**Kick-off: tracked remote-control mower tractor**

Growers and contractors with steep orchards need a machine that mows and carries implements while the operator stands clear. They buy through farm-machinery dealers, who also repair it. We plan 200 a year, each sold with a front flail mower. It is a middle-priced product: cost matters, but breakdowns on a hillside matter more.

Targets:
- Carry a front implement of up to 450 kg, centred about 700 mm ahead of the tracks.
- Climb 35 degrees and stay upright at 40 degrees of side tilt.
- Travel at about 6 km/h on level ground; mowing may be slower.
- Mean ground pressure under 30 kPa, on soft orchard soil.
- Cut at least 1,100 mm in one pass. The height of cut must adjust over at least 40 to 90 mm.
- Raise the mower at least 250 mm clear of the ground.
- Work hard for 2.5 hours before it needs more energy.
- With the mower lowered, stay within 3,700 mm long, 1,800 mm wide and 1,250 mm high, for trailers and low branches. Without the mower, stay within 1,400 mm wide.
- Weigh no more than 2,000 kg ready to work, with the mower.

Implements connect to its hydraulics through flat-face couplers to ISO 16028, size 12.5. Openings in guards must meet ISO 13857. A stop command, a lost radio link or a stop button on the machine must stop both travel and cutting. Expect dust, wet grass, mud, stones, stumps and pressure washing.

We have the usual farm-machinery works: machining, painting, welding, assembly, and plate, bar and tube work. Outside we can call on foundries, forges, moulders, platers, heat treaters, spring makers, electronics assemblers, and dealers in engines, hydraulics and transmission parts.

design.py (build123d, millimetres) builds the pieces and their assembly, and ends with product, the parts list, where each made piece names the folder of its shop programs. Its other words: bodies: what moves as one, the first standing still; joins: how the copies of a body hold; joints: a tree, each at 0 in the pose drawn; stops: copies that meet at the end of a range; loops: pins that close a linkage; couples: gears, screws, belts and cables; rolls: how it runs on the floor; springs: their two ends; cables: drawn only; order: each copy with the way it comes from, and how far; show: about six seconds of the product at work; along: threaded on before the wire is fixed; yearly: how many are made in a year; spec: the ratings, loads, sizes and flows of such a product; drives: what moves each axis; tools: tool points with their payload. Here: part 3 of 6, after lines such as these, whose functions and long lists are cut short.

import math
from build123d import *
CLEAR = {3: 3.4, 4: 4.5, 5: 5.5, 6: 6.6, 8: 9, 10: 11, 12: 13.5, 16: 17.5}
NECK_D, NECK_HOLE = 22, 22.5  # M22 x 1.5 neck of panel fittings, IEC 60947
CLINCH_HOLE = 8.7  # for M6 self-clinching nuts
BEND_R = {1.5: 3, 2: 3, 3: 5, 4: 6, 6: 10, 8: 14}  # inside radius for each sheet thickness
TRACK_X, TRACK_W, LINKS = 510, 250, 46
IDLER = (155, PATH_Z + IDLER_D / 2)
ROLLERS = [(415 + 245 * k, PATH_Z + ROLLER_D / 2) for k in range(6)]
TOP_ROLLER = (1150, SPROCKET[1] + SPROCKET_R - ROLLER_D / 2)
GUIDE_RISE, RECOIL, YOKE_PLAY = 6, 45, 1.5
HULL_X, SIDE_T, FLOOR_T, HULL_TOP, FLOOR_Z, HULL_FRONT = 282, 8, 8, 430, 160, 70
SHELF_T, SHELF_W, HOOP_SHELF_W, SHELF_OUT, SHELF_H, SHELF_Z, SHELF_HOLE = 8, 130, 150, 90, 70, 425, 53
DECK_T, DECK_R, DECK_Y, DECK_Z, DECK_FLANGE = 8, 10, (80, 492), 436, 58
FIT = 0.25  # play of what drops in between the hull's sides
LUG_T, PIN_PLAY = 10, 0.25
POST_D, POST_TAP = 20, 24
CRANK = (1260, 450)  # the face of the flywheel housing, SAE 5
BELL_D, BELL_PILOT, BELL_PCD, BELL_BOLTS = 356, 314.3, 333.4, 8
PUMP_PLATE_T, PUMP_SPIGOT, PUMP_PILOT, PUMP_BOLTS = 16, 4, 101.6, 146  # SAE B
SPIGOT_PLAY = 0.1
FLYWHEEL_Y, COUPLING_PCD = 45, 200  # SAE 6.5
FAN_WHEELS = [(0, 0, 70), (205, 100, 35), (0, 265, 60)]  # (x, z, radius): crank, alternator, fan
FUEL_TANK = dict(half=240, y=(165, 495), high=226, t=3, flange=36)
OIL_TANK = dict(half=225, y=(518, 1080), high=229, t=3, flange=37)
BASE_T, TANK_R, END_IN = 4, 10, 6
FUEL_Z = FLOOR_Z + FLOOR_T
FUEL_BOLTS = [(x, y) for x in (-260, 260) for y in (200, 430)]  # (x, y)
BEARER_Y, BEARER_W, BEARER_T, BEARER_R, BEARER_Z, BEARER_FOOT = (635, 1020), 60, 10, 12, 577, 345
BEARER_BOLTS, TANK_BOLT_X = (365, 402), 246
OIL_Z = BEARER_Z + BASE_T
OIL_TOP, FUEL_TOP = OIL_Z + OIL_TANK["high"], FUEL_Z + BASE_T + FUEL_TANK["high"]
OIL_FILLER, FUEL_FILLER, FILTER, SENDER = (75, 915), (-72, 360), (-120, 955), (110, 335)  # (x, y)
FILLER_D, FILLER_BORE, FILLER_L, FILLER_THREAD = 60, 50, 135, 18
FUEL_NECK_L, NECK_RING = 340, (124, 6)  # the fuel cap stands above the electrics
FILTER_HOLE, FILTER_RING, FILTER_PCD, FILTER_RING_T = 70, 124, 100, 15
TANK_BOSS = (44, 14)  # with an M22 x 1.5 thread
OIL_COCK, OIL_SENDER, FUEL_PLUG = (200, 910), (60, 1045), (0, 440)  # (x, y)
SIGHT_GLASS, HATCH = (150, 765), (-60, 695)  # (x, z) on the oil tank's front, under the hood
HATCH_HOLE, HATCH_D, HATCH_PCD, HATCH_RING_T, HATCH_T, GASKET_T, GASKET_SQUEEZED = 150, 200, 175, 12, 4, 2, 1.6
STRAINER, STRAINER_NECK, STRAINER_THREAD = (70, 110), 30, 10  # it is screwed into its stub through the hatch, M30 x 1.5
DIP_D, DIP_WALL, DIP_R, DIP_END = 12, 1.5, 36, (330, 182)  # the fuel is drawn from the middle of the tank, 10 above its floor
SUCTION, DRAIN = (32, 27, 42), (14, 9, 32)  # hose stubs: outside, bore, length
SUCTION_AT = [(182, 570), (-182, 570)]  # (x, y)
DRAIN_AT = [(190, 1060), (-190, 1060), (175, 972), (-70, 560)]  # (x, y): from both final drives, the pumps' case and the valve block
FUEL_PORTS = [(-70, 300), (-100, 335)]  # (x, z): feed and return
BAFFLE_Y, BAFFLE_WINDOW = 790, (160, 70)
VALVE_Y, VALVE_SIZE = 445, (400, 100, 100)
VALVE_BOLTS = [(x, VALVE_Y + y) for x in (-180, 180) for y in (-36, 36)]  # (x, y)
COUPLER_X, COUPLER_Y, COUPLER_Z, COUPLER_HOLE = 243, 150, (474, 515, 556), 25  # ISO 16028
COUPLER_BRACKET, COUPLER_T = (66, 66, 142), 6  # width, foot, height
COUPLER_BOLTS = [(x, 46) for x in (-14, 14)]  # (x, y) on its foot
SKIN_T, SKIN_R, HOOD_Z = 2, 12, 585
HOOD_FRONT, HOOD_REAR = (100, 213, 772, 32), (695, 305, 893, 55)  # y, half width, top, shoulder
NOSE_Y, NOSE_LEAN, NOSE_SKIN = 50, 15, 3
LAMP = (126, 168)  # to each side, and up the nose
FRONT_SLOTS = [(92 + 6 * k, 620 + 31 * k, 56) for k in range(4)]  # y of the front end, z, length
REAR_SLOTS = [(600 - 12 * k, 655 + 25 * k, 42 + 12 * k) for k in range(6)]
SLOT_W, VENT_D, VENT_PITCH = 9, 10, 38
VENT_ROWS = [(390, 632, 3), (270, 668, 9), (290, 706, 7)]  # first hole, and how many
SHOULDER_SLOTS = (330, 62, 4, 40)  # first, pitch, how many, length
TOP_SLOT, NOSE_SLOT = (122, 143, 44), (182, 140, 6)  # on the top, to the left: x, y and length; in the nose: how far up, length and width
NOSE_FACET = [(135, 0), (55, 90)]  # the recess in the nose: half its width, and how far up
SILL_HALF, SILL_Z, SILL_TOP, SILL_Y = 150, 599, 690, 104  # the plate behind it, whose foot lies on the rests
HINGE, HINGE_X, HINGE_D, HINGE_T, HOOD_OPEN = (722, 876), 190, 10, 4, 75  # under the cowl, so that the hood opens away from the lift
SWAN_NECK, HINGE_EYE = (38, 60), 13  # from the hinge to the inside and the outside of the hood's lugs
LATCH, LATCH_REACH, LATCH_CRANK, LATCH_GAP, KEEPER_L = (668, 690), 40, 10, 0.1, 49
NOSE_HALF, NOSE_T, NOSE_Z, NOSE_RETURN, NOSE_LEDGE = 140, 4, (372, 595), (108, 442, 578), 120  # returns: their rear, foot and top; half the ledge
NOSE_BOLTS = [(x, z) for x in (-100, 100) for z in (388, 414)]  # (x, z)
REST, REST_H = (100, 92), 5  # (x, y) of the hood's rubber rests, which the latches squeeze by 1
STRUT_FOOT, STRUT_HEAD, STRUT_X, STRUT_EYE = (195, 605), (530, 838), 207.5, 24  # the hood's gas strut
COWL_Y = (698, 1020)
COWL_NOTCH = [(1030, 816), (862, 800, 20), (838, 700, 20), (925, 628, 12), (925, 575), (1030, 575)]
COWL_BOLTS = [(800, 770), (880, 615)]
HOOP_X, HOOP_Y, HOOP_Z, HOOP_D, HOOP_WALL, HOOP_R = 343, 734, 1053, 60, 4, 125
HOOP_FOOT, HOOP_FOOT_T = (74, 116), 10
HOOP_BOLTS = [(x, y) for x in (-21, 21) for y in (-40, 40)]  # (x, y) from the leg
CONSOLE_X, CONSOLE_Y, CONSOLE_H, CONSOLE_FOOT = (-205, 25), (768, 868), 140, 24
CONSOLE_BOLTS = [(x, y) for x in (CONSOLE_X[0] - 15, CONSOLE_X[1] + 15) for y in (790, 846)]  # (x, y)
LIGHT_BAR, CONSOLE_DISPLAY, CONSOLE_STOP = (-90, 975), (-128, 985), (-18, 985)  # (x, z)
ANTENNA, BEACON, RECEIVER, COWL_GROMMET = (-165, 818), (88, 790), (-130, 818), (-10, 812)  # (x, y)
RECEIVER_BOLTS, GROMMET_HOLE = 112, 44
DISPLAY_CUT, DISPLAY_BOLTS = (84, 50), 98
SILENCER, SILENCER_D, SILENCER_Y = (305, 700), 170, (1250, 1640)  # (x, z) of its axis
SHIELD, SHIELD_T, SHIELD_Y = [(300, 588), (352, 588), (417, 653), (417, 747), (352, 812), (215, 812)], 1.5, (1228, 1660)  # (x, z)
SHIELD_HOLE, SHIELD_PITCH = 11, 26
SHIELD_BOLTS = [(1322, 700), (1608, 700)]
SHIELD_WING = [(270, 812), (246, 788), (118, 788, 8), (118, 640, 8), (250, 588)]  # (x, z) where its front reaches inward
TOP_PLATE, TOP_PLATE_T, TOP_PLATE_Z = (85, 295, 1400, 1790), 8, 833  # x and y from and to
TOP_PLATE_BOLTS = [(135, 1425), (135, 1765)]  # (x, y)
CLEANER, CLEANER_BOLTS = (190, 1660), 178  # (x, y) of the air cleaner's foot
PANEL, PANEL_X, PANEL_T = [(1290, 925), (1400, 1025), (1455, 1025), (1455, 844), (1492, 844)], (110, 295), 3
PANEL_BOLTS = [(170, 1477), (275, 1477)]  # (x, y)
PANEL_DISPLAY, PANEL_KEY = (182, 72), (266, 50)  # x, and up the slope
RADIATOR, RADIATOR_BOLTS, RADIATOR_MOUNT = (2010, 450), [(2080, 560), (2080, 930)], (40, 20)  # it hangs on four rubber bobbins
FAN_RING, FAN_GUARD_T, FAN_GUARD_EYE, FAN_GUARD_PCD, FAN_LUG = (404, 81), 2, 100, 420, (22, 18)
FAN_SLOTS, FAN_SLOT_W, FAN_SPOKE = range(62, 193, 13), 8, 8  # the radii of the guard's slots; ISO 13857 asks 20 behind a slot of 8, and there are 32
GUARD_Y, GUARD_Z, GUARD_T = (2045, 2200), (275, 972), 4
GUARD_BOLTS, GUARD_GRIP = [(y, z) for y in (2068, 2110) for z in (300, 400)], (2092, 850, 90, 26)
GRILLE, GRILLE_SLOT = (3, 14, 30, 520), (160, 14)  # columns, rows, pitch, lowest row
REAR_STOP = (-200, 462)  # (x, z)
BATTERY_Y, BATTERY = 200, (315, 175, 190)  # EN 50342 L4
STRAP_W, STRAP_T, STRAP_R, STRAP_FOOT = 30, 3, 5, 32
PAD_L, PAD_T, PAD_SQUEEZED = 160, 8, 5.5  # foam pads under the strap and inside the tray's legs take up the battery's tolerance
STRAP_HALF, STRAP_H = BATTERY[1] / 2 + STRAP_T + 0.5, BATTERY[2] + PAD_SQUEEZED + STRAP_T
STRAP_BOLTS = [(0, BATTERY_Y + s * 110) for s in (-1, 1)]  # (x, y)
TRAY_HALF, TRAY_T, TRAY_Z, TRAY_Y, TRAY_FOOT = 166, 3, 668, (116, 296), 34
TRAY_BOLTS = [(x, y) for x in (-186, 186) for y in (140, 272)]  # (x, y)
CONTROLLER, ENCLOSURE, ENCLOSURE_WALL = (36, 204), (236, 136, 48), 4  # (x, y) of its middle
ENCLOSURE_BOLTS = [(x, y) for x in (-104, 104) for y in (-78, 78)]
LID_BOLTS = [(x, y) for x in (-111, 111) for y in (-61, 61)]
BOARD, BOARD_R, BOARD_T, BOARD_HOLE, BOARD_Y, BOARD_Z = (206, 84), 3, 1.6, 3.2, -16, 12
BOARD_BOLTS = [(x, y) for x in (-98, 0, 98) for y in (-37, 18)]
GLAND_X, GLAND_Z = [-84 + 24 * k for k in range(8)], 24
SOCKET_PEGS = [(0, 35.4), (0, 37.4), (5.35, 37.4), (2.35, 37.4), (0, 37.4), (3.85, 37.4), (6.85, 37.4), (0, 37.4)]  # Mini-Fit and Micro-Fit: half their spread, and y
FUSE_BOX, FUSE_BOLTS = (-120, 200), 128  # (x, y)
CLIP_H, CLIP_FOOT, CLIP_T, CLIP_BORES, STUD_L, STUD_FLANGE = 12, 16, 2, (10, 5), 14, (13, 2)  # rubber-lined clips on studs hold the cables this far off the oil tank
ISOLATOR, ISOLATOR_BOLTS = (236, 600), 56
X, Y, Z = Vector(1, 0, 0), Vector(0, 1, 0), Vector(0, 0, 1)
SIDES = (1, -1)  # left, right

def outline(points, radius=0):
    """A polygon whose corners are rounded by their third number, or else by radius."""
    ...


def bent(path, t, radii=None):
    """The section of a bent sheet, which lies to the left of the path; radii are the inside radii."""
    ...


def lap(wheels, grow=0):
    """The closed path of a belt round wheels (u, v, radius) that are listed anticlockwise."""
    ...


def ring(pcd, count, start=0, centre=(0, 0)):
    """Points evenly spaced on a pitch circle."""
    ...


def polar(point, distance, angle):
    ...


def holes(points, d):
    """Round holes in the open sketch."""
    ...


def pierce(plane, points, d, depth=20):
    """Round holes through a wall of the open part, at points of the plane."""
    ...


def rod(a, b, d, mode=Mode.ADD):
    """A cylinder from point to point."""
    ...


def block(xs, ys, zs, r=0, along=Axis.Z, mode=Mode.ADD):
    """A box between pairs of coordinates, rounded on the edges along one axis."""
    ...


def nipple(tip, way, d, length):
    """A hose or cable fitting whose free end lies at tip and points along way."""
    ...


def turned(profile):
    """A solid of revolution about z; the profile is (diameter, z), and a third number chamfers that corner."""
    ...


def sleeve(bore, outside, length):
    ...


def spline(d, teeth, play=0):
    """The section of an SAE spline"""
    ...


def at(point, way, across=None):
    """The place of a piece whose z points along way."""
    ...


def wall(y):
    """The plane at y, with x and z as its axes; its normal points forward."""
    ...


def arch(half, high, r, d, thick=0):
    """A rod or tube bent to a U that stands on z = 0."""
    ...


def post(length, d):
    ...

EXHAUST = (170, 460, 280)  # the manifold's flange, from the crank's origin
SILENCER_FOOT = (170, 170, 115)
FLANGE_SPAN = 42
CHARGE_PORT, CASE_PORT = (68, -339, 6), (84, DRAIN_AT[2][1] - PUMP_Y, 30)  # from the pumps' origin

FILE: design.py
def make_coupling():
    """z = 0 is the flywheel's face."""
    with BuildPart() as part:
        add(turned([(0, 0), (215.9, 0), (215.9, 12, 1), (110, 12), (64, 24), (64, 34, 1), (0, 34)]))
        extrude(spline(22.2, 13, 0.05), 34, mode=Mode.SUBTRACT)
        pierce(Plane.XY, ring(COUPLING_PCD, 6), CLEAR[8])
    return part.part


def make_pump_plate():
    """Its spigot centres it in the flywheel housing; z = 0 is the pump's face."""
    spigot = BELL_PILOT - SPIGOT_PLAY
    with BuildPart() as part:
        add(sleeve(PUMP_PILOT, BELL_D, PUMP_PLATE_T))
        add(sleeve(PUMP_PILOT, spigot, PUMP_PLATE_T + PUMP_SPIGOT))
        pierce(Plane.XY, ring(BELL_PCD, BELL_BOLTS, 22.5), CLEAR[10], PUMP_PLATE_T)
        pierce(Plane.XY, ring(PUMP_BOLTS, 2), 12, 30)
    return part.part


def make_pump_case():
    """Two servo-controlled piston pumps with their charge pump, and two gear pumps ahead of them; its origin is in its flange."""
    with BuildPart() as part:
        with BuildSketch(Plane.XZ):
            add(Face(lap([(-PUMP_BOLTS / 2, 0, 15), (0, -1, 60), (PUMP_BOLTS / 2, 0, 15), (0, 1, 60)])))
            holes(ring(PUMP_BOLTS, 2), CLEAR[12])
        extrude(amount=16)
        rod((0, 0, 0), (0, 9, 0), PUMP_PILOT - 0.05)
        rod((0, -16, 0), (0, -330, 0), 104)
        for y in (-40, -190):
            block((-60, 60), (y - 125, y), (-82, 72), 22, Axis.Y)
            block((-40, 40), (y - 90, y - 30), (70, 104), 5)
            rod((-92, y - 60, 88), (92, y - 60, 88), 36)  # forward and reverse solenoids
        block((-55, 55), (-440, -330), (-64, 56), 36, Axis.Y)
        block((-48, 48), (-520, -440), (-56, 52), 30, Axis.Y)
        for s in SIDES:
            for y in (-244, -144):
                nipple((s * 104, y, -40), X * s, 22, 48)
            nipple((s * 80, -400, -30), X * s, 34, 40)
            nipple((s * 24, -550, 26), -Y, 22, 34)
        nipple(CASE_PORT, X, 19, 28)
        nipple(CHARGE_PORT, -Y, 12, 26)
        block((56, 76), (-315, -299), (-4, 16))
        block((-14, 14), (-310, -280), (78, 100), 3, Axis.Y)  # loom plug
        rod((0, 10, 0), (0, -120, 0), 25.1, Mode.SUBTRACT)
        rod((0, -40, 0), (0, -120, 0), 70.2, Mode.SUBTRACT)
    return part.part


def make_pump_shaft():
    with BuildPart() as part:
        rod((0, -119.9, 0), (0, -40.1, 0), 70)
        rod((0, -119.9, 0), (0, 20, 0), 25)
        extrude(wall(20) * spline(22.2, 13), 32, dir=Y)
    return part.part


def make_silencer():
    """Its origin is on its axis, at y = 0 of the machine."""
    front, rear = SILENCER_Y
    local = lambda p: (p[0] - SILENCER[0], p[1] + CRANK[0], p[2] + CRANK[1] - SILENCER[1])
    (x, y, z), (fx, fy, fz) = local(EXHAUST), local(SILENCER_FOOT)
    with BuildPart() as part:
        rod((0, front, 0), (0, rear, 0), SILENCER_D)
        fillet(part.edges().filter_by(GeomType.CIRCLE), 12)
        with BuildLine():
            FilletPolyline((0, rear - 5, z), (0, y, z), (x + 5, y, z), radius=55)
        with BuildSketch(Plane((0, rear - 5, z), z_dir=Y)):
            Circle(24)
        sweep()
        block((x, x + 10), (y - 30, y + 30), (z - 56, z + 56), 14, Axis.X)
        block((fx, fx + 10), (fy - 40, fy + 40), (fz - 16, -50), 6, Axis.X)
        block((fx, -30), (fy - 40, fy + 40), (-58, -50))
        pierce(Plane.YZ.offset(x), [(y, z + s * FLANGE_SPAN) for s in SIDES] + [(fy + s * 24, fz) for s in SIDES], CLEAR[10], 11)
        rod((36, rear - 5, -42), (36, rear + 60, -42), 46)
        rod((36, rear + 5, -42), (36, rear + 60, -42), 42, Mode.SUBTRACT)
        face = SHIELD[2][0] - SHIELD_T - SILENCER[0]
        for y, _ in SHIELD_BOLTS:
            rod((SILENCER_D / 2 - 5, y, 0), (face, y, 0), 20)
            rod((face - 16, y, 0), (face, y, 0), 8, Mode.SUBTRACT)
    return part.part


def shield_vents():
    """For each face of the shield but the lowest: its plane, and the staggered holes in it."""
    front, rear = SHIELD_Y
    for a, b in zip(SHIELD[1:], SHIELD[2:]):
        across = Vector(b[0] - a[0], 0, b[1] - a[1])
        plane = Plane(((a[0] + b[0]) / 2, (front + rear) / 2, (a[1] + b[1]) / 2), x_dir=Y, z_dir=Y.cross(across))
        rows = 5 if across.length > 120 else 3
        spots = [((k - 7 + row % 2 / 2) * SHIELD_PITCH, (row - rows // 2) * 22) for row in range(rows) for k in range(15 - row % 2)]
        yield plane, [p for p in spots if all((plane.from_local_coords(p) - Vector(SHIELD[2][0], *bolt)).length > 18 for bolt in SHIELD_BOLTS)]


def make_heat_shield():
    with BuildPart() as part:
        extrude(wall(SHIELD_Y[1]) * bent(SHIELD, SHIELD_T), SHIELD_Y[1] - SHIELD_Y[0])
        for plane, spots in shield_vents():
            pierce(plane, spots, SHIELD_HOLE, 2)
        pierce(Plane.YZ.offset(SHIELD[2][0]), SHIELD_BOLTS, CLEAR[8], 2)
    return part.part


def make_shield_front():
    with BuildPart() as part:
        with BuildSketch(Plane.XZ):
            add(outline([*[(*p, BEND_R[SHIELD_T] + SHIELD_T) for p in SHIELD[1:-1]], *SHIELD_WING]))
        extrude(amount=SHIELD_T)
    return part.part


CLEANER_FEET = [(CLEANER[0] + s * CLEANER_BOLTS / 2, CLEANER[1]) for s in SIDES]


def make_engine_top_plate():
    left, right, front, rear = TOP_PLATE
    with BuildPart() as part:
        with BuildSketch():
            add(outline([(left, front), (right, front), (right, rear), (left, rear)], 15))
            holes(TOP_PLATE_BOLTS, CLEAR[10])
            holes(CLEANER_FEET + PANEL_BOLTS, 8)
        extrude(amount=TOP_PLATE_T)
    return part.part


def make_air_cleaner():
    """It lies along y in a band with a foot; its origin is under the foot."""
    with BuildPart() as part:
        rod((0, -150, 86), (0, 170, 86), 146)
        fillet(part.edges().filter_by(GeomType.CIRCLE), 14)
        for y, width in ((0, 40), (100, 16)):
            rod((0, y - width / 2, 86), (0, y + width / 2, 86), 154)
        block((-102, 102), (-20, 20), (0, 6), 8)
        block((-50, 50), (-20, 20), (0, 40))
        rod((0, -120, 94), (-100, -120, 94), 50)
        rod((20, 130, 100), (92, 130, 100), 52)
        rod((88, 130, 100), (108, 130, 100), 74)
        pierce(Plane.XY, ring(CLEANER_BOLTS, 2), CLEAR[8], 7)
    return part.part


RADIATOR_HALF = HULL_X + SIDE_T - RADIATOR_MOUNT[1]
FAN_GUARD_BOLTS = [polar((0, 0), FAN_GUARD_PCD / 2, angle) for angle in (30, -30)]
FAN_LUGS = [(s * x, FAN_WHEELS[2][1] + z) for s in SIDES for x, z in FAN_GUARD_BOLTS]
RADIATOR_PORTS = [(-128, 485, 38), (-215, 60, 38), (-250, 170, 26), (-250, 330, 26)]  # x, z, size: water in and out, oil in and out


def make_radiator():
    """Water and oil cores in one frame, with the fan's ring."""
    fan, (d, deep) = FAN_WHEELS[2][1], FAN_RING
    with BuildPart() as part:
        block((-RADIATOR_HALF, RADIATOR_HALF), (0, 108), (0, 526), 16, Axis.Y)
        block((28 - RADIATOR_HALF, RADIATOR_HALF - 28), (98, 108), (50, 470), mode=Mode.SUBTRACT)
        with Locations(*[(x, 98, 260) for x in range(-210, 211, 30)]):
            Box(8, 12, 420)
        rod((0, -deep, fan), (0, 0, fan), d)
        for x, z in FAN_LUGS:
            rod((x, -deep, z), (x, FAN_LUG[1] - deep, z), FAN_LUG[0])
        pierce(wall(-deep), FAN_LUGS, 6, 14)
        rod((0, -deep, fan), (0, 20, fan), d - 10, Mode.SUBTRACT)
        rod((190, 50, 520), (190, 50, 546), 56)
        for x, z, size in RADIATOR_PORTS:
            rod((x, 0, z), (x, -40, z), size)
        for s in SIDES:
            pierce(Plane.YZ.offset(s * RADIATOR_HALF), [(y - RADIATOR[0], z - RADIATOR[1]) for y, z in RADIATOR_BOLTS], 8, 20)
    return part.part


def make_radiator_mount():
    d, long = RADIATOR_MOUNT
    return turned([(0, -15), (8, -15), (8, 0), (d, 0), (d, long), (8, long), (8, long - 10), (0, long - 10)])


def make_fan_guard():
    """One of two halves, which close round the fan's shaft."""
    r = FAN_RING[0] / 2
    with BuildPart() as part:
        with BuildSketch():
            Circle(r)
            with Locations(*FAN_GUARD_BOLTS):
                Circle(FAN_LUG[0] / 2)
            holes([(0, 0)], FAN_GUARD_EYE)
            holes(FAN_GUARD_BOLTS, CLEAR[6])
            with Locations((FIT - r, 0)):
                Rectangle(2 * r, 3 * r, mode=Mode.SUBTRACT)
            for radius in FAN_SLOTS:
                end = math.degrees((FAN_SPOKE + FAN_SLOT_W / 2) / radius)
                for start in (-90, -30, 30):
                    with BuildLine(mode=Mode.PRIVATE):
                        arc = CenterArc((0, 0), radius, start + end, 60 - 2 * end)
                    SlotArc(arc, FAN_SLOT_W, mode=Mode.SUBTRACT)
        extrude(amount=FAN_GUARD_T)
    return part.part


def make_rear_guard():
    half, (front, rear), (low, top) = HULL_X + SIDE_T + GUARD_T, GUARD_Y, GUARD_Z
    columns, rows, pitch, lowest = GRILLE
    with BuildPart() as part:
        extrude(Plane.XY.offset(low) * bent([(half, front), (half, rear), (-half, rear), (-half, front)], GUARD_T), top - low)
        fillet([e for e in part.edges().filter_by(Axis.X).group_by(Axis.Y)[0]], 16)
        pierce(Plane.YZ, GUARD_BOLTS, CLEAR[12], half)
        pierce(Plane.YZ, RADIATOR_BOLTS, CLEAR[8], half)
        with BuildSketch(Plane.YZ):
            with Locations(GUARD_GRIP[:2]):
                SlotOverall(*GUARD_GRIP[2:], rotation=90)
        extrude(amount=half, both=True, mode=Mode.SUBTRACT)
        with BuildSketch(wall(rear)):
            with Locations((0, lowest + pitch * (rows - 1) / 2)), GridLocations(GRILLE_SLOT[0] + 16, pitch, columns, rows):
                SlotOverall(*GRILLE_SLOT)
            with Locations(REAR_STOP):
                Circle(NECK_HOLE / 2)
        extrude(amount=GUARD_T, mode=Mode.SUBTRACT)
    return part.part


# ================================================================ tanks and valves
def tank_shell(tank):
    """Top and sides in one; z = 0 is the top of the base plate."""
    half, high, (front, rear) = tank["half"], tank["high"], tank["y"]
    with BuildPart() as part:
        extrude(wall(rear) * bent([(half, 0), (half, high), (-half, high), (-half, 0)], tank["t"], [TANK_R] * 2), rear - front)
    return part.part


def tank_end(tank):
    half, high = tank["half"] - tank["t"], tank["high"] - tank["t"]
    with BuildPart() as part:
        extrude(Plane.XZ * outline([(-half, 0), (half, 0), (half, high, TANK_R), (-half, high, TANK_R)]), tank["t"] / 2, both=True)
    return part.part


def tank_base(tank):
    half, (front, rear) = tank["half"] + tank["flange"], tank["y"]
    return outline([(-half, front - 4), (half, front - 4), (half, rear + 4), (-half, rear + 4)], 8)


def make_oil_tank_shell():
    with BuildPart() as part:
        add(tank_shell(OIL_TANK))
        top = Plane.XY.offset(OIL_TANK["high"])
        pierce(top, [OIL_FILLER], FILLER_BORE)
        pierce(top, [FILTER], FILTER_HOLE)
        pierce(top, [OIL_SENDER], NECK_HOLE + 4)
    return part.part


def make_oil_tank_end():
    return tank_end(OIL_TANK)


def make_oil_tank_front():
    with BuildPart() as part:
        add(tank_end(OIL_TANK))
        for (x, z), d in ((HATCH, HATCH_HOLE), (SIGHT_GLASS, NECK_HOLE + 4)):
            pierce(Plane.XZ, [(x, z - OIL_Z)], d)
    return part.part


def hatch_plate(bore, t, bolt):
    with BuildPart() as part:
        add(sleeve(bore, HATCH_D, t))
        pierce(Plane.XY, ring(HATCH_PCD, 6), bolt)
    return part.part


def make_hatch_ring():
    return hatch_plate(HATCH_HOLE, HATCH_RING_T, 8)


def make_hatch_gasket():
    return hatch_plate(HATCH_HOLE, GASKET_T, CLEAR[8])


def make_hatch_cover():
    return hatch_plate(0, HATCH_T, CLEAR[8])


def make_oil_baffle():
    with BuildPart() as part:
        add(tank_end(OIL_TANK))
        with BuildSketch(Plane.XZ):
            with Locations((-110, 60), (110, 60)):
                RectangleRounded(*BAFFLE_WINDOW, 15)
            with Locations((0, OIL_TANK["high"] - 30)):
                Circle(15)
        extrude(amount=5, both=True, mode=Mode.SUBTRACT)
    return part.part


TANK_BOLTS = [(s * TANK_BOLT_X, y) for s in SIDES for y in BEARER_Y]


def make_oil_tank_base():
    with BuildPart() as part:
        with BuildSketch():
            add(tank_base(OIL_TANK))
            holes(TANK_BOLTS, CLEAR[10])
            holes(SUCTION_AT, STRAINER_NECK + 1)
            holes(DRAIN_AT, DRAIN[1])
            holes([OIL_COCK], NECK_HOLE + 4)
        extrude(amount=BASE_T)
    return part.part


def make_fuel_tank_shell():
    with BuildPart() as part:
        add(tank_shell(FUEL_TANK))
        top = Plane.XY.offset(FUEL_TANK["high"])
        pierce(top, [FUEL_FILLER], FILLER_BORE)
        pierce(top, [SENDER], NECK_HOLE + 4)
    return part.part


def make_fuel_tank_front():
    return tank_end(FUEL_TANK)


def make_fuel_tank_rear():
    with BuildPart() as part:
        add(tank_end(FUEL_TANK))
        pierce(Plane.XZ, [(x, z - FUEL_Z - BASE_T) for x, z in FUEL_PORTS], DRAIN[1])
    return part.part


def make_fuel_tank_base():
    with BuildPart() as part:
        with BuildSketch():
            add(tank_base(FUEL_TANK))
            holes(FUEL_BOLTS, CLEAR[8])
            holes([FUEL_PLUG], NECK_HOLE + 4)
        extrude(amount=BASE_T)
    return part.part


FUEL_REAR = FUEL_TANK["y"][1] - END_IN
DIP_PATH = [(FUEL_PORTS[0][0], *p) for p in ((FUEL_REAR - FUEL_TANK["t"] / 2, FUEL_PORTS[0][1]), (DIP_END[0], FUEL_PORTS[0][1]), DIP_END)]


def make_dip_tube():
    """It is welded to the inside of the rear wall, over the feed port, before the tank is closed."""
    with BuildPart() as part:
        with BuildLine():
            FilletPolyline(*DIP_PATH, radius=DIP_R)
        with BuildSketch(Plane(DIP_PATH[0], z_dir=Y)):
            Circle(DIP_D / 2)
            Circle(DIP_D / 2 - DIP_WALL, mode=Mode.SUBTRACT)
        sweep()
    return part.part


def filler(length):
    """M60 x 2 at the top, above a relief."""
    relief = length - FILLER_THREAD
    return turned([(FILLER_BORE, 0), (FILLER_D, 0), (FILLER_D, relief - 5), (FILLER_D - 3.2, relief - 5), (FILLER_D - 3.2, relief), (FILLER_D, relief), (FILLER_D, length, 1), (FILLER_BORE, length)])


def make_filler_neck():
    return filler(FILLER_L)


def make_fuel_neck():
    return filler(FUEL_NECK_L)


def make_neck_ring():
    """It spreads a knock on the tall neck over the tank's top."""
    return sleeve(FILLER_BORE, *NECK_RING)


def make_drain_plug():
    """With a hexagon socket, so that it stands no lower than the belly's bolts."""
    with BuildPart() as part:
        add(turned([(0, -12), (NECK_D, -12, 1), (NECK_D, 0), (27, 0), (27, 4, 1), (0, 4)]))
        with BuildSketch(Plane.XY.offset(4)):
            RegularPolygon(5, 6, major_radius=False)
        extrude(amount=-7.5, mode=Mode.SUBTRACT)
    return part.part


def tank_fitting(high):
    """The thread and hexagon of what is screwed into a tank's boss."""
    with BuildSketch() as hexagon:
        RegularPolygon(13.5, 6, major_radius=False)
    extrude(hexagon.sketch, high)
    neck(12)


COCK_L = 80


def make_drain_cock():
    with BuildPart() as part:
        tank_fitting(46)
        rod((0, 0, 46), (0, 0, COCK_L), DRAIN[0])
        rod((0, 0, 24), (26, 0, 24), 10)
        block((22, 26), (-24, 24), (17, 31), 5, Axis.X)
    return part.part


def make_sight_glass():
    with BuildPart() as part:
        tank_fitting(9)
        pierce(Plane.XY.offset(9), [(0, 0)], 18, 2)
    return part.part


def make_oil_sender():
    with BuildPart() as part:
        tank_fitting(10)
        add(turned([(0, -130), (18, -130), (18, -95), (10, -95), (10, 0), (26, 0), (26, 30, 2), (0, 30)]))
    return part.part


def make_strainer():
    """z = 0 is the tank's floor; the gauze over its four windows is not drawn"""
    (d, high), bore, tip = STRAINER, STRAINER_NECK - 6, -BASE_T - STRAINER_THREAD
    with BuildPart() as part:
        add(turned([(bore, tip), (STRAINER_NECK, tip), (STRAINER_NECK, 0), (42, 0), (42, 10), (d, 10), (d, high, 2), (0, high), (0, high - 3), (d - 6, high - 3), (d - 6, 13), (bore, 13)]))
        block((-d, d), (-16, 16), (20, high - 10), mode=Mode.SUBTRACT)
        block((-16, 16), (-d, d), (20, high - 10), mode=Mode.SUBTRACT)
    return part.part


def make_filler_cap():
    with BuildPart() as part:
        add(turned([(FILLER_D, -16), (84, -16, 2), (84, 12, 5), (0, 12), (0, 0), (FILLER_D, 0)]))
        pierce(Plane.XY, ring(92, 8), 16)
    return part.part


def hose_stub(size, collar, mouth):
    """A bead near its end keeps the hose and its clip on."""
    (d, bore, length), (wide, long) = size, collar
    return turned([*mouth, (wide, 0), (wide, long), (d - 1.6, long), (d - 1.6, length - 6), (d, length - 6), (d, length, 0.8), (bore, length)])


def make_suction_stub():
    """Its collar is tapped for the strainer."""
    deep = TANK_BOSS[1] - 1
    return hose_stub(SUCTION, TANK_BOSS, [(SUCTION[1], deep), (STRAINER_NECK, deep), (STRAINER_NECK, 0)])


def make_hose_stub():
    return hose_stub(DRAIN, (DRAIN[0], 10), [(DRAIN[1], 0)])


def make_tank_boss():
    return sleeve(NECK_D, *TANK_BOSS)


def make_fuel_sender():
    return turned([(0, -215), (18, -215), (18, -12), (NECK_D, -12), (NECK_D, 0), (34, 0), (34, 14, 2), (14, 14), (14, 30), (0, 30)])


def make_filter_ring():
    with BuildPart() as part:
        add(sleeve(FILTER_HOLE, FILTER_RING, FILTER_RING_T))
        pierce(Plane.XY, ring(FILTER_PCD, 2), 8)
    return part.part


def make_return_filter():
    with BuildPart() as part:
        add(turned([(0, -170), (68, -170, 8), (68, 0), (118, 0), (118, 8, 1), (80, 8), (80, 54, 6), (0, 54)]))
        nipple((0, 80, 32), Y, 26, 46)
        rod((0, -36, 32), (0, -58, 32), 22)
        pierce(Plane.XY, ring(FILTER_PCD, 2), CLEAR[8], 9)
    return part.part


def make_tank_bearer():
    half = HULL_X - FIT
    with BuildPart() as part:
        extrude(Plane.XZ * bent([(half, BEARER_FOOT), (half, BEARER_Z), (-half, BEARER_Z), (-half, BEARER_FOOT)], BEARER_T, [BEARER_R] * 2), BEARER_W / 2, both=True)
        pierce(Plane.YZ, [(0, z) for z in BEARER_BOLTS], 10, HULL_X)
        pierce(Plane.XY.offset(BEARER_Z), [(s * TANK_BOLT_X, 0) for s in SIDES], 10)
    return part.part


POST_L = HOOD_REAR[1] - SKIN_T - OIL_TANK["half"]


def make_cowl_post():
    return post(POST_L, 8)


VALVE_FRONT = [(s * 160, z) for s in SIDES for z in (26, 55, 84)]  # (x, z): to the couplers
VALVE_REAR = [(24, 40), (-24, 40), (-118, 72), (140, 40), (-140, 40), (CHARGE_PORT[0], 20), (DRAIN_AT[3][0], 20)]  # two feeds, return, two brakes, charge pressure, drain
VALVE_ENDS = [(-15, 40), (15, 70)]  # (y, z): to each cylinder


def make_valve_block():
    """Cartridge valves for rotor, lift with its load-holding pair and float, second service and brakes, with reliefs and a pressure sensor."""
    length, deep, high = VALVE_SIZE
    with BuildPart() as part:
        block((-length / 2, length / 2), (-deep / 2, deep / 2), (0, high), 3)
        for x in (-130, -78, -26, 26, 78):
            rod((x, 0, high), (x, 0, high + 14), 26)
            rod((x, 0, high + 14), (x, 0, high + 66), 40)
        block((-142, 90), (-44, -15), (high + 30, high + 54), 3, Axis.Y)  # plug rail of the five coils
        nipple((130, 0, high + 60), Z, 18, 60)
        for x, z in VALVE_FRONT:
            nipple((x, -deep / 2 - 22, z), -Y, 19, 24)
        for k, (x, z) in enumerate(VALVE_REAR):
            nipple((x, deep / 2 + 16, z), Y, 22 if k < 3 else 12, 18)
        for s in SIDES:
            for y, z in VALVE_ENDS:
                nipple((s * (length / 2 + 22), y, z), X * s, 14, 24)
        pierce(Plane.XY, [(x, y - VALVE_Y) for x, y in VALVE_BOLTS], CLEAR[8], high)
    return part.part


def make_coupler_bracket():
    width, foot, high = COUPLER_BRACKET
    with BuildPart() as part:
        extrude(Plane.YZ * bent([(0, high), (0, 0), (foot, 0)], COUPLER_T), width / 2, both=True)
        pierce(Plane.XZ, [(0, z - DECK_Z) for z in COUPLER_Z], COUPLER_HOLE, COUPLER_T)
        pierce(Plane.XY, COUPLER_BOLTS, CLEAR[8])
    return part.part


def make_hose_coupler():
    with BuildPart() as part:
        add(turned([(0, -26), (24, -26, 1), (24, 0), (30, 0), (30, 34), (38, 34, 1), (38, 62, 2), (28, 62), (28, 80, 1), (0, 80)]))
        with BuildSketch():
            RegularPolygon(16, 6, major_radius=False)
        extrude(amount=12)
    return part.part


# ================================================================ hood, cowl and hoop
def hood_section(y):
    """Half width, height and shoulder at y: all three grow evenly from the nose to the hoop."""
    k = (y - HOOD_FRONT[0]) / (HOOD_REAR[0] - HOOD_FRONT[0])
    return [a + (b - a) * k for a, b in zip(HOOD_FRONT[1:], HOOD_REAR[1:])]


def hood_corners(y):
    half, top, shoulder = hood_section(y)
    left = [(half, HOOD_Z), (half, top - shoulder), (half - shoulder, top)]
    return left + [(-x, z) for x, z in reversed(left)]


def hood_plane(k):
    """The left side (0), its shoulder (1) or the top (2): x runs rearward along its lower edge from y = 0, and y up across it."""
    a, b, c = (Vector(x, y, z) for y, (x, z) in ((0, hood_corners(0)[k]), (100, hood_corners(100)[k]), (0, hood_corners(0)[k + 1])))
    return Plane(a, x_dir=b - a, z_dir=(b - a).cross(c - a))


NOSE = Plane((0, NOSE_Y, HOOD_Z), x_dir=X, z_dir=(0, *polar((0, 0), -1, -NOSE_LEAN)))
HOOD_SIDE = hood_plane(0)
on_side = lambda y, z: (y / HOOD_SIDE.x_dir.Y, z - HOOD_Z)


def hood_body():
    with BuildPart() as body:
        for y in (0, HOOD_REAR[0]):
            with BuildSketch(wall(y)):
                Polygon(*hood_corners(y), align=None)
        loft(ruled=True)
        fillet([e for e in body.edges() if e.bounding_box().size.Y > 100 and e.center().Z > HOOD_Z + 1], SKIN_R)
    return body.part


def make_hood():
    """Top, shoulders and sides are folded from one sheet."""
    body = split(hood_body(), NOSE, Keep.BOTTOM, mode=Mode.PRIVATE)
    skin = Shell([f for f in body.faces() if f.bounding_box().size.Y > 300 and f.center().Z > HOOD_Z + 1])
    first, pitch, count, length = SHOULDER_SLOTS
    with BuildPart(mode=Mode.PRIVATE) as vents:
        with BuildSketch(HOOD_SIDE):
            for y, z, long in FRONT_SLOTS + REAR_SLOTS:
                with Locations(on_side(y + long / 2, z)):
                    SlotOverall(long, SLOT_W)
            with Locations(*[on_side(y + VENT_PITCH * k, z + 2 * k) for y, z, n in VENT_ROWS for k in range(n)]):
                Circle(VENT_D / 2)
            with Locations(on_side(*LATCH)):
                Circle(NECK_HOLE / 2)
        extrude(amount=4, both=True)
        with BuildSketch(hood_plane(1)):
            with Locations(*[(first + pitch * k + length / 2, 31) for k in range(count)]):
                SlotOverall(length, SLOT_W)
        extrude(amount=4, both=True)
        mirror(about=Plane.YZ)
        top, (x, y, long) = hood_plane(2), TOP_SLOT
        with BuildSketch(top):
            with Locations(tuple(top.to_local_coords(Vector(x, y, hood_section(y)[1])))[:2]):
                SlotOverall(long, SLOT_W, rotation=90)
        extrude(amount=4, both=True)
    with BuildPart() as part:
        add(Solid.thicken(skin, -SKIN_T))
        add(vents.part, mode=Mode.SUBTRACT)
    return part.part


NOSE_IN = 1.5  # the nose stands this far inside the hood's front edge

def make_hood_nose():
    """It is built in its own plane: y runs up the nose."""
    face = NOSE.offset(-NOSE_IN)
    folds = [Axis((a, 0, b), (c - a, 100, d - b)) for (a, b), (c, d) in zip(hood_corners(0), hood_corners(100))]
    corners = [tuple(face.to_local_coords(fold.intersect(face)))[:2] for fold in folds]
    with BuildPart() as part:
        with BuildSketch():
            add(outline([corners[0], *[(*p, SKIN_R + 1) for p in corners[1:-1]], corners[-1]]))
            offset(amount=-SKIN_T - 0.3, kind=Kind.INTERSECTION)
            holes([(s * LAMP[0], LAMP[1]) for s in SIDES], NECK_HOLE)
            add(outline([NOSE_FACET[0], (*NOSE_FACET[1], 12), (-NOSE_FACET[1][0], NOSE_FACET[1][1], 12), (-NOSE_FACET[0][0], 0)]), mode=Mode.SUBTRACT)
            with Locations((0, NOSE_SLOT[0])):
                SlotOverall(*NOSE_SLOT[1:], mode=Mode.SUBTRACT)
        extrude(amount=-NOSE_SKIN)
    return part.part


def make_hood_sill():
    """It closes the nose's recess from behind."""
    behind = lambda z: (NOSE_Y + (NOSE_IN + NOSE_SKIN) / math.cos(math.radians(NOSE_LEAN)) + (z - HOOD_Z) * math.tan(math.radians(NOSE_LEAN)), z)
    with BuildPart() as part:
        extrude(Plane.YZ * bent([behind(SILL_TOP), behind(SILL_Z), (SILL_Y, SILL_Z)], NOSE_SKIN), SILL_HALF, both=True)
    return part.part


def under_hood(y):
    return y, hood_section(y)[1] - SKIN_T * math.hypot(1, hood_section(1)[1] - hood_section(0)[1])


def make_hinge_lug():
    """A swan neck, which swings round the cowl's front edge."""
    (y, z), (inner, outer), r = HINGE, SWAN_NECK, HINGE_EYE
    with BuildPart() as part:
        with BuildSketch(Plane.YZ):
            add(outline([(y + r, z + r, r - 1), (y - r, z + r, r - 1), (y - r, z - inner, 4), (y - inner, z - inner, 18), under_hood(y - inner), under_hood(y - 2 * outer),
                         (y - outer, z - 2 * r, 10), (y - outer, z - outer, 26), (y + r, z - outer, 34)]))
            holes([HINGE], HINGE_D)
        extrude(amount=HINGE_T)
    return part.part


def make_hinge_post():
    """It stands on the oil tank, near its side."""
    (y, z), r = HINGE, HINGE_EYE
    with BuildPart() as part:
        with BuildSketch(Plane.YZ):
            add(outline([(y - 3 * r, OIL_TOP), (y + 5 * r, OIL_TOP), (y + r, z + r, 10), (y - r, z + r, 10)]))
            holes([HINGE], HINGE_D)
        extrude(amount=HINGE_T)
    return part.part


HINGE_GRIP = 2 * HINGE_T + 0.8


def make_hinge_pin():
    """With the groove of a DIN 6799 8 clip."""
    d = HINGE_D - PIN_PLAY
    return turned([(0, -HINGE_GRIP - 4), (d, -HINGE_GRIP - 4, 0.5), (d, -HINGE_GRIP - 1.05), (8, -HINGE_GRIP - 1.05), (8, -HINGE_GRIP), (d, -HINGE_GRIP), (d, 0), (16, 0), (16, 3, 0.5), (0, 3)])


def make_clip():
    with BuildPart() as part:
        with BuildSketch():
            Circle(8)
            holes([(0, 0)], 8)
            Polygon((0, -2.6), (9, -4.5), (9, 4.5), (0, 2.6), align=None, mode=Mode.SUBTRACT)
        extrude(amount=1)
    return part.part


STRUT_L = math.dist(STRUT_FOOT, STRUT_HEAD)
STRUT_WAY = (Vector(0, *STRUT_HEAD) - Vector(0, *STRUT_FOOT)).normalized()
STRUT_OPEN = ((Vector(0, *STRUT_HEAD) - Vector(0, *HINGE)).rotate(Axis.X, -HOOD_OPEN) + Vector(0, *HINGE) - Vector(0, *STRUT_FOOT)).length


def strut_eye(z, way):
    """A flat eye on a pin along x, with its shank toward the strut."""
    rod((-HINGE_T / 2, 0, z), (HINGE_T / 2, 0, z), STRUT_EYE)
    block((-HINGE_T / 2, HINGE_T / 2), (-6, 6), (z, z + way * 38))
    pierce(Plane.YZ, [(0, z)], HINGE_D)


def make_strut_rod():
    """z runs from the strut's foot toward its head."""
    with BuildPart() as part:
        strut_eye(0, 1)
        add(turned([(0, 36), (8, 36), (8, STRUT_L - 55), (15.9, STRUT_L - 55), (15.9, STRUT_L - 45), (0, STRUT_L - 45)]))
    return part.part


def make_strut_barrel():
    """Its stroke ends when the hood is open."""
    gland = 2 * STRUT_L - STRUT_OPEN - 55
    with BuildPart() as part:
        strut_eye(STRUT_L, -1)
        add(turned([(8.1, gland - 14), (18, gland - 14, 2), (18, STRUT_L - 34, 2), (0, STRUT_L - 34), (0, STRUT_L - 40), (16, STRUT_L - 40), (16, gland), (8.1, gland)]))
    return part.part


def make_strut_lug():
    """It hangs from the hood's top."""
    (y, z), r = STRUT_HEAD, STRUT_EYE / 2 + 2
    with BuildPart() as part:
        with BuildSketch(Plane.YZ):
            add(outline([under_hood(y - 55), (y - r, z - r, 10), (y + r, z - r, 10), under_hood(y + 22)]))
            holes([STRUT_HEAD], HINGE_D)
        extrude(amount=HINGE_T)
    return part.part


def make_strut_post():
    """It stands in the corner of the left coupler bracket."""
    (y, z), r = STRUT_FOOT, STRUT_EYE / 2 + 2
    front, low, rear, top = COUPLER_Y + COUPLER_T, DECK_Z + COUPLER_T, COUPLER_Y + COUPLER_BRACKET[1], DECK_Z + COUPLER_BRACKET[2]
    with BuildPart() as part:
        with BuildSketch(Plane.YZ):
            add(outline([(front, low + 12), (front + 12, low), (rear, low), (y + r, z + r, 10), (y - r, z + r, 10), (front, top)]))
            holes([STRUT_FOOT], HINGE_D)
        extrude(amount=HINGE_T)
    return part.part


def make_nose_panel():
    """Its two returns stiffen it, and the hood rests on the ledge at its top."""
    front, (low, top), (back, step, high) = HULL_FRONT - NOSE_T, NOSE_Z, NOSE_RETURN
    with BuildPart() as part:
        extrude(Plane.XY.offset(low) * bent([(-NOSE_HALF, back), (-NOSE_HALF, front), (NOSE_HALF, front), (NOSE_HALF, back)], NOSE_T, [4, 4]), high - low)
        extrude(Plane.YZ * bent([(back - 2, top), (front, top), (front, step)], NOSE_T, [4]), NOSE_LEDGE, both=True)
        for s in SIDES:
            block((s * (NOSE_HALF - 14), s * NOSE_HALF), (front, back), (low, step), mode=Mode.SUBTRACT)
        pierce(wall(front), NOSE_BOLTS, CLEAR[8])
    return part.part


COWL_TOP = HOOD_REAR[2]
RECEIVER_FEET = [(RECEIVER[0] + s * RECEIVER_BOLTS / 2, RECEIVER[1]) for s in SIDES]


def make_cowl():
    front, rear = COWL_Y
    with BuildPart() as part:
        extrude(wall(rear) * bent(hood_corners(HOOD_REAR[0]), SKIN_T, [SKIN_R - SKIN_T] * 4), rear - front)
        extrude(Plane.YZ * outline(COWL_NOTCH), HOOP_X, both=True, mode=Mode.SUBTRACT)
        pierce(Plane.YZ, COWL_BOLTS, CLEAR[8], HOOP_X)
        top = Plane.XY.offset(COWL_TOP)
        pierce(top, [OIL_FILLER], FILLER_D + 6)
        with BuildSketch(top):  # the filter's element is lifted out here
            with Locations((FILTER[0], rear)):
                SlotCenterToCenter(2 * (rear - FILTER[1]), FILTER_RING, rotation=90)
        extrude(amount=-SKIN_T, mode=Mode.SUBTRACT)
        pierce(top, [BEACON], NECK_HOLE)
        pierce(top, [COWL_GROMMET], GROMMET_HOLE)
        pierce(top, CONSOLE_BOLTS + RECEIVER_FEET, CLINCH_HOLE)
    return part.part


def make_latch_body():
    """A quarter-turn latch with its own detent; z = 0 is the outer face of the sheet."""
    return turned([(12.1, -18), (NECK_D, -18), (NECK_D, 0), (28, 0), (28, 4, 1.5), (12.1, 4)])


CAM_Z, CAM_T, CAM_W = -18.1, 4, 19.6


def make_latch_cam():
    """Its tip butts on the keeper in line with the hood's pull, so that no pull can turn it; the crank lets its hub pass the keeper."""
    step, low = 16, CAM_Z - LATCH_CRANK - CAM_T
    with BuildPart() as part:
        with BuildSketch(Plane.XZ):
            Polygon((-10, CAM_Z), (-10, CAM_Z - CAM_T), (step, CAM_Z - CAM_T), (step, low), (LATCH_REACH, low), (LATCH_REACH, low + CAM_T), (step + CAM_T, low + CAM_T), (step + CAM_T, CAM_Z), align=None)
        extrude(amount=CAM_W / 2, both=True)
        with BuildSketch():
            SlotCenterPoint((LATCH_REACH / 2 - 5, 0), (0, 0), CAM_W)
        extrude(amount=low, mode=Mode.INTERSECT)
        rod((0, 0, CAM_Z), (0, 0, 6), 12)
        block((-7, 7), (-2, 2), (6, 12))
        rod((0, 0, 4.1), (0, 0, 6), 16)
    return part.part


def make_latch_keeper():
    return turned([(0, 0), (POST_D, 0), (POST_D, KEEPER_L, 1), (0, KEEPER_L)])


def make_hood_rest():
    return turned([(0, 0), (20, 0), (16.8, -REST_H), (0, -REST_H)])


HOOP_BASE = SHELF_Z + HOOP_FOOT_T


def make_hoop():
    return arch(HOOP_X, HOOP_Z - HOOP_BASE, HOOP_R, HOOP_D, HOOP_WALL)


def make_hoop_foot():
    with BuildPart() as part:
        with BuildSketch():
            RectangleRounded(*HOOP_FOOT, 10)
            holes(HOOP_BOLTS, CLEAR[12])
            holes([(0, 0)], 12.5)
        extrude(amount=HOOP_FOOT_T)
    return part.part


def make_console():
    (right, left), (front, rear), top = CONSOLE_X, CONSOLE_Y, COWL_TOP + CONSOLE_H
    foot = COWL_TOP + SKIN_T
    path = [(left + CONSOLE_FOOT, foot), (left, foot), (left, top), (right, top), (right, foot), (right - CONSOLE_FOOT, foot)]
    with BuildPart() as part:
        extrude(wall(rear) * bent(path, SKIN_T), rear - front)
        pierce(Plane.XY.offset(foot), CONSOLE_BOLTS, CLEAR[6])
        pierce(Plane.XY.offset(top), [ANTENNA], NECK_HOLE)
    return part.part


def console_wall():
    right, left, top = CONSOLE_X[0] + SKIN_T, CONSOLE_X[1] - SKIN_T, COWL_TOP + CONSOLE_H - SKIN_T
    return outline([(right, COWL_TOP + 0.5), (left, COWL_TOP + 0.5), (left, top, BEND_R[SKIN_T]), (right, top, BEND_R[SKIN_T])])


def make_console_front():
    with BuildPart() as part:
        with BuildSketch(Plane.XZ):
            add(console_wall())
            holes([LIGHT_BAR], NECK_HOLE)
        extrude(amount=SKIN_T)
    return part.part


def display_opening(centre):
    with Locations(centre):
        RectangleRounded(*DISPLAY_CUT, 4, mode=Mode.SUBTRACT)
    holes(ring(DISPLAY_BOLTS, 2, 0, centre), CLEAR[4])


def make_console_rear():
    with BuildPart() as part:
        with BuildSketch(Plane.XZ):
            add(console_wall())
            display_opening(CONSOLE_DISPLAY)
            holes([CONSOLE_STOP], NECK_HOLE)
        extrude(amount=SKIN_T)
    return part.part


PANEL_FACE = Plane((0, *PANEL[0]), x_dir=X, z_dir=X.cross(Vector(0, *PANEL[1]) - Vector(0, *PANEL[0])))


def make_instrument_panel():
    with BuildPart() as part:
        extrude(Plane.YZ.offset(PANEL_X[0]) * bent(PANEL[::-1], PANEL_T), PANEL_X[1] - PANEL_X[0])
        with BuildSketch(PANEL_FACE):
            with Locations(PANEL_DISPLAY):
                RectangleRounded(*DISPLAY_CUT, 4)
        extrude(amount=-PANEL_T, mode=Mode.SUBTRACT)
        pierce(PANEL_FACE, ring(DISPLAY_BOLTS, 2, 0, PANEL_DISPLAY), CLEAR[4], PANEL_T)
        pierce(PANEL_FACE, [PANEL_KEY], NECK_HOLE, PANEL_T)
        pierce(Plane.XY.offset(PANEL[-1][1]), PANEL_BOLTS, CLEAR[8], PANEL_T)
    return part.part


# ================================================================ electrics
def neck(length=16):
    """The threaded neck of a panel fitting, behind z = 0."""
    rod((0, 0, 0), (0, 0, -length), NECK_D)


def make_head_lamp():
    with BuildPart() as part:
        block((-43, 43), (-15, 15), (0, 12), 5)
        pierce(Plane.XY.offset(12), [(x, 0) for x in (-26, 0, 26)], 20, 3)
        neck()
    return part.part


def make_lamp_lens():
    with BuildPart() as part:
        for x in (-26, 0, 26):
            rod((x, 0, 9), (x, 0, 13), 20)
        block((-26, 26), (-3, 3), (12, 13))
    return part.part


def make_light_bar():
    with BuildPart() as part:
        block((-112, 112), (-19, 19), (0, 24), 8)
        fillet(part.edges().group_by(Axis.Z)[-1], 5)
        neck()
    return part.part


def make_beacon_base():
    with BuildPart() as part:
        add(turned([(0, 0), (46, 0), (46, 8), (34, 14), (34, 60), (62, 68), (62, 76), (0, 76)]))
        neck()
    return part.part


def make_beacon_lens():
    return turned([(0, 76), (62, 76), (60, 140, 10), (0, 140)])


def make_antenna():
    with BuildPart() as part:
        add(turned([(0, 0), (48, 0), (48, 14, 6), (0, 14)]))
        neck()
    return part.part


def make_stop_button():
    with BuildPart() as part:
        add(turned([(0, -36), (20, -36), (20, 0), (30, 0), (30, 10), (20, 10), (20, 18), (40, 18), (40, 30, 6), (0, 30)]))
        neck()
    return part.part


def make_key_switch():
    with BuildPart() as part:
        add(turned([(0, -36), (20, -36), (20, 0), (30, 0), (30, 7, 2), (0, 7)]))
        block((-1.5, 1.5), (-11, 11), (7, 30), 4, Axis.X)
        neck()
    return part.part


def make_display():
    with BuildPart() as part:
        block((-55, 55), (-32, 32), (0, 6), 6)
        block((-41, 41), (-24, 24), (-18, 0), 4)
        block((-38, 38), (-22, 22), (5, 6), mode=Mode.SUBTRACT)
        rod((24, 0, -18), (24, 0, -28), 14)
        pierce(Plane.XY, ring(DISPLAY_BOLTS, 2), CLEAR[4], 6)
    return part.part


def make_receiver():
    with BuildPart() as part:
        block((-64, 64), (-30, 30), (0, 4), 6)
        block((-46, 46), (-30, 30), (0, 38), 6)
        for x, y in ((20, -16), (-10, -16), (-35, 0)):
            rod((x, y, 38), (x, y, 46), 12)
        pierce(Plane.XY, ring(RECEIVER_BOLTS, 2), CLEAR[6], 4)
    return part.part


def make_grommet():
    return turned([(34, -5), (52, -5), (52, -SKIN_T), (GROMMET_HOLE, -SKIN_T), (GROMMET_HOLE, 0), (52, 0), (52, 3), (34, 3)])


def make_clinch_nut():
    return turned([(6, -0.9), (CLINCH_HOLE, -0.9), (CLINCH_HOLE, 0), (11, 0), (11, 4), (6, 4)])


def p_clip(bore):
    """The cable runs along y, through its rubber liner."""
    low = STUD_FLANGE[1]
    with BuildPart() as part:
        block((0, CLIP_FOOT + 8), (-7, 7), (low, low + CLIP_T))
        block((0, CLIP_T), (-7, 7), (low, CLIP_H))
        rod((0, -8, CLIP_H), (0, 8, CLIP_H), bore + 6)
        pierce(Plane.XZ, [(0, CLIP_H)], bore + 0.2)
        pierce(Plane.XY, [(CLIP_FOOT, 0)], CLEAR[6], low + CLIP_T)
    return part.part


def make_cable_clip():
    return p_clip(CLIP_BORES[0])


def make_wire_clip():
    return p_clip(CLIP_BORES[1])


def make_clip_stud():
    flange, t = STUD_FLANGE
    return turned([(0, 0), (flange, 0), (flange, t), (6, t), (6, STUD_L, 0.5), (0, STUD_L)])


def make_battery():
    length, wide, high = BATTERY
    with BuildPart() as part:
        block((-length / 2, length / 2), (-wide / 2, wide / 2), (0, high), 5, Axis.X)
        for s in SIDES:
            block((s * (length / 2 - 62), s * length / 2), (wide / 2 - 56, wide / 2), (high - 28, high), mode=Mode.SUBTRACT)
            rod((s * 125, 60, high - 28), (s * 125, 60, high - 4), 24)
            block((s * 125 - 14, s * 125 + 14), (60, 84), (high - 24, high - 6))
    return part.part


def hat(half, high, foot, t, r):
    """A strap or tray with two feet, across u; it stands on v = 0."""
    return bent([(half + foot, t), (half, t), (half, high), (-half, high), (-half, t), (-half - foot, t)], t, [r] * 4)


def make_battery_strap():
    with BuildPart() as part:
        extrude(Plane.YZ * hat(STRAP_HALF, STRAP_H, STRAP_FOOT, STRAP_T, STRAP_R), STRAP_W / 2, both=True)
        pierce(Plane.XY, [(x, y - BATTERY_Y) for x, y in STRAP_BOLTS], CLEAR[8], STRAP_T)
    return part.part


def make_battery_pad():
    with BuildPart() as part:
        block((-STRAP_W / 2, STRAP_W / 2), (-PAD_L / 2, PAD_L / 2), (0, PAD_T))
    return part.part


TRAY_TOP = Plane.XY.offset(TRAY_Z)
ENCLOSURE_FEET = [(CONTROLLER[0] + x, CONTROLLER[1] + y) for x, y in ENCLOSURE_BOLTS]
FUSE_FEET = ring(FUSE_BOLTS, 2, 90, FUSE_BOX)
ISOLATOR_FEET = ring(ISOLATOR_BOLTS, 2, 90, ISOLATOR)


def make_tray():
    with BuildPart() as part:
        extrude(Plane((0, TRAY_Y[1], DECK_Z), x_dir=X, z_dir=-Y) * hat(TRAY_HALF, TRAY_Z - DECK_Z, TRAY_FOOT, TRAY_T, TRAY_T), TRAY_Y[1] - TRAY_Y[0])
        pierce(Plane.XY.offset(DECK_Z), TRAY_BOLTS, CLEAR[8], TRAY_T)
        pierce(TRAY_TOP, ENCLOSURE_FEET + FUSE_FEET, CLINCH_HOLE, TRAY_T)
        pierce(Plane.YZ.offset(-TRAY_HALF), ISOLATOR_FEET, CLINCH_HOLE, TRAY_T)
    return part.part


def make_enclosure():
    """A flanged die-cast box, sold with its rear wall tapped for the glands."""
    (length, wide, high), t = ENCLOSURE, ENCLOSURE_WALL
    with BuildPart() as part:
        block((-length / 2, length / 2), (-wide / 2 - 18, wide / 2 + 18), (0, t), 8)
        block((-length / 2, length / 2), (-wide / 2, wide / 2), (0, high), 7)
        block((t - length / 2, length / 2 - t), (t - wide / 2, wide / 2 - t), (t, high), 3, mode=Mode.SUBTRACT)
        for x, y in LID_BOLTS:
            rod((x, y, 0), (x, y, high), 11)
        for x, y in BOARD_BOLTS:
            rod((x, BOARD_Y + y, 0), (x, BOARD_Y + y, BOARD_Z), 7)
        pierce(Plane.XY.offset(high), LID_BOLTS, 4, 12)
        pierce(Plane.XY.offset(BOARD_Z), [(x, BOARD_Y + y) for x, y in BOARD_BOLTS], 3, 8)
        pierce(Plane.XY, ENCLOSURE_BOLTS, CLEAR[6], t)
        pierce(wall(wide / 2), [(x, GLAND_Z) for x in GLAND_X], 16, t)
    return part.part


def make_enclosure_lid():
    length, wide, _ = ENCLOSURE
    with BuildPart() as part:
        block((-length / 2, length / 2), (-wide / 2, wide / 2), (0, ENCLOSURE_WALL), 7)
        pierce(Plane.XY, LID_BOLTS, CLEAR[4])
    return part.part


def make_gland():
    with BuildPart() as part:
        add(turned([(10, -8), (16, -8), (16, 0), (15.2, 0), (15.2, 5.5), (21.2, 5.5), (21.2, 25, 3), (10, 25)]))
        with BuildSketch():
            RegularPolygon(9.5, 6, major_radius=False, rotation=30)
            holes([(0, 0)], 10)
        extrude(amount=3.5)
    return part.part


def make_controller_board():
    with BuildPart() as part:
        with BuildSketch():
            RectangleRounded(*BOARD, BOARD_R)
            holes(BOARD_BOLTS, BOARD_HOLE)
            holes([(x + e * half, y) for x, (half, y) in zip(GLAND_X, SOCKET_PEGS) for e in (SIDES if half else [0])], 3)
        extrude(amount=BOARD_T)
    return part.part


def make_fuse_box():
    with BuildPart() as part:
        block((-30, 30), (-72, 72), (0, 4), 8)
        block((-30, 30), (-50, 50), (0, 48), 6)
        block((-26, 26), (50, 56), (16, 42))
        pierce(Plane.XY, ring(FUSE_BOLTS, 2, 90), CLEAR[6], 4)
    return part.part


def make_isolator():
    with BuildPart() as part:
        block((-26, 26), (-35, 35), (0, 5), 8)
        block((-26, 26), (-21, 21), (0, 34), 6)
        rod((0, 0, 34), (0, 0, 40), 34)
        block((-20, 20), (-5, 5), (40, 50), 3)
        for y in (-11, 11):
            rod((26, y, 26), (38, y, 26), 12)
        pierce(Plane.XY, ring(ISOLATOR_BOLTS, 2, 90), CLEAR[6], 5)
    return part.part


# ================================================================ where each copy stands
HERE = [Location()]
ROLLERS_AT = [at((s * TRACK_X, *p), X * -s) for s in SIDES for p in (*ROLLERS, TOP_ROLLER)]  # z points inward
IDLERS_AT = [at((s * TRACK_X, *IDLER), X) for s in SIDES]
wheel_ends = lambda wheels, out: [wheel * Rot(0, turn, 0) * Pos(0, 0, out) for wheel in wheels for turn in (0, 180)]
GUIDES = [Pos(s * TRACK_X, *IDLER) * Rot(GUIDE_RISE, 0, 0) for s in SIDES]
in_guides = lambda along, way: [g * at((0, along, 0), Y * way) for g in GUIDES]
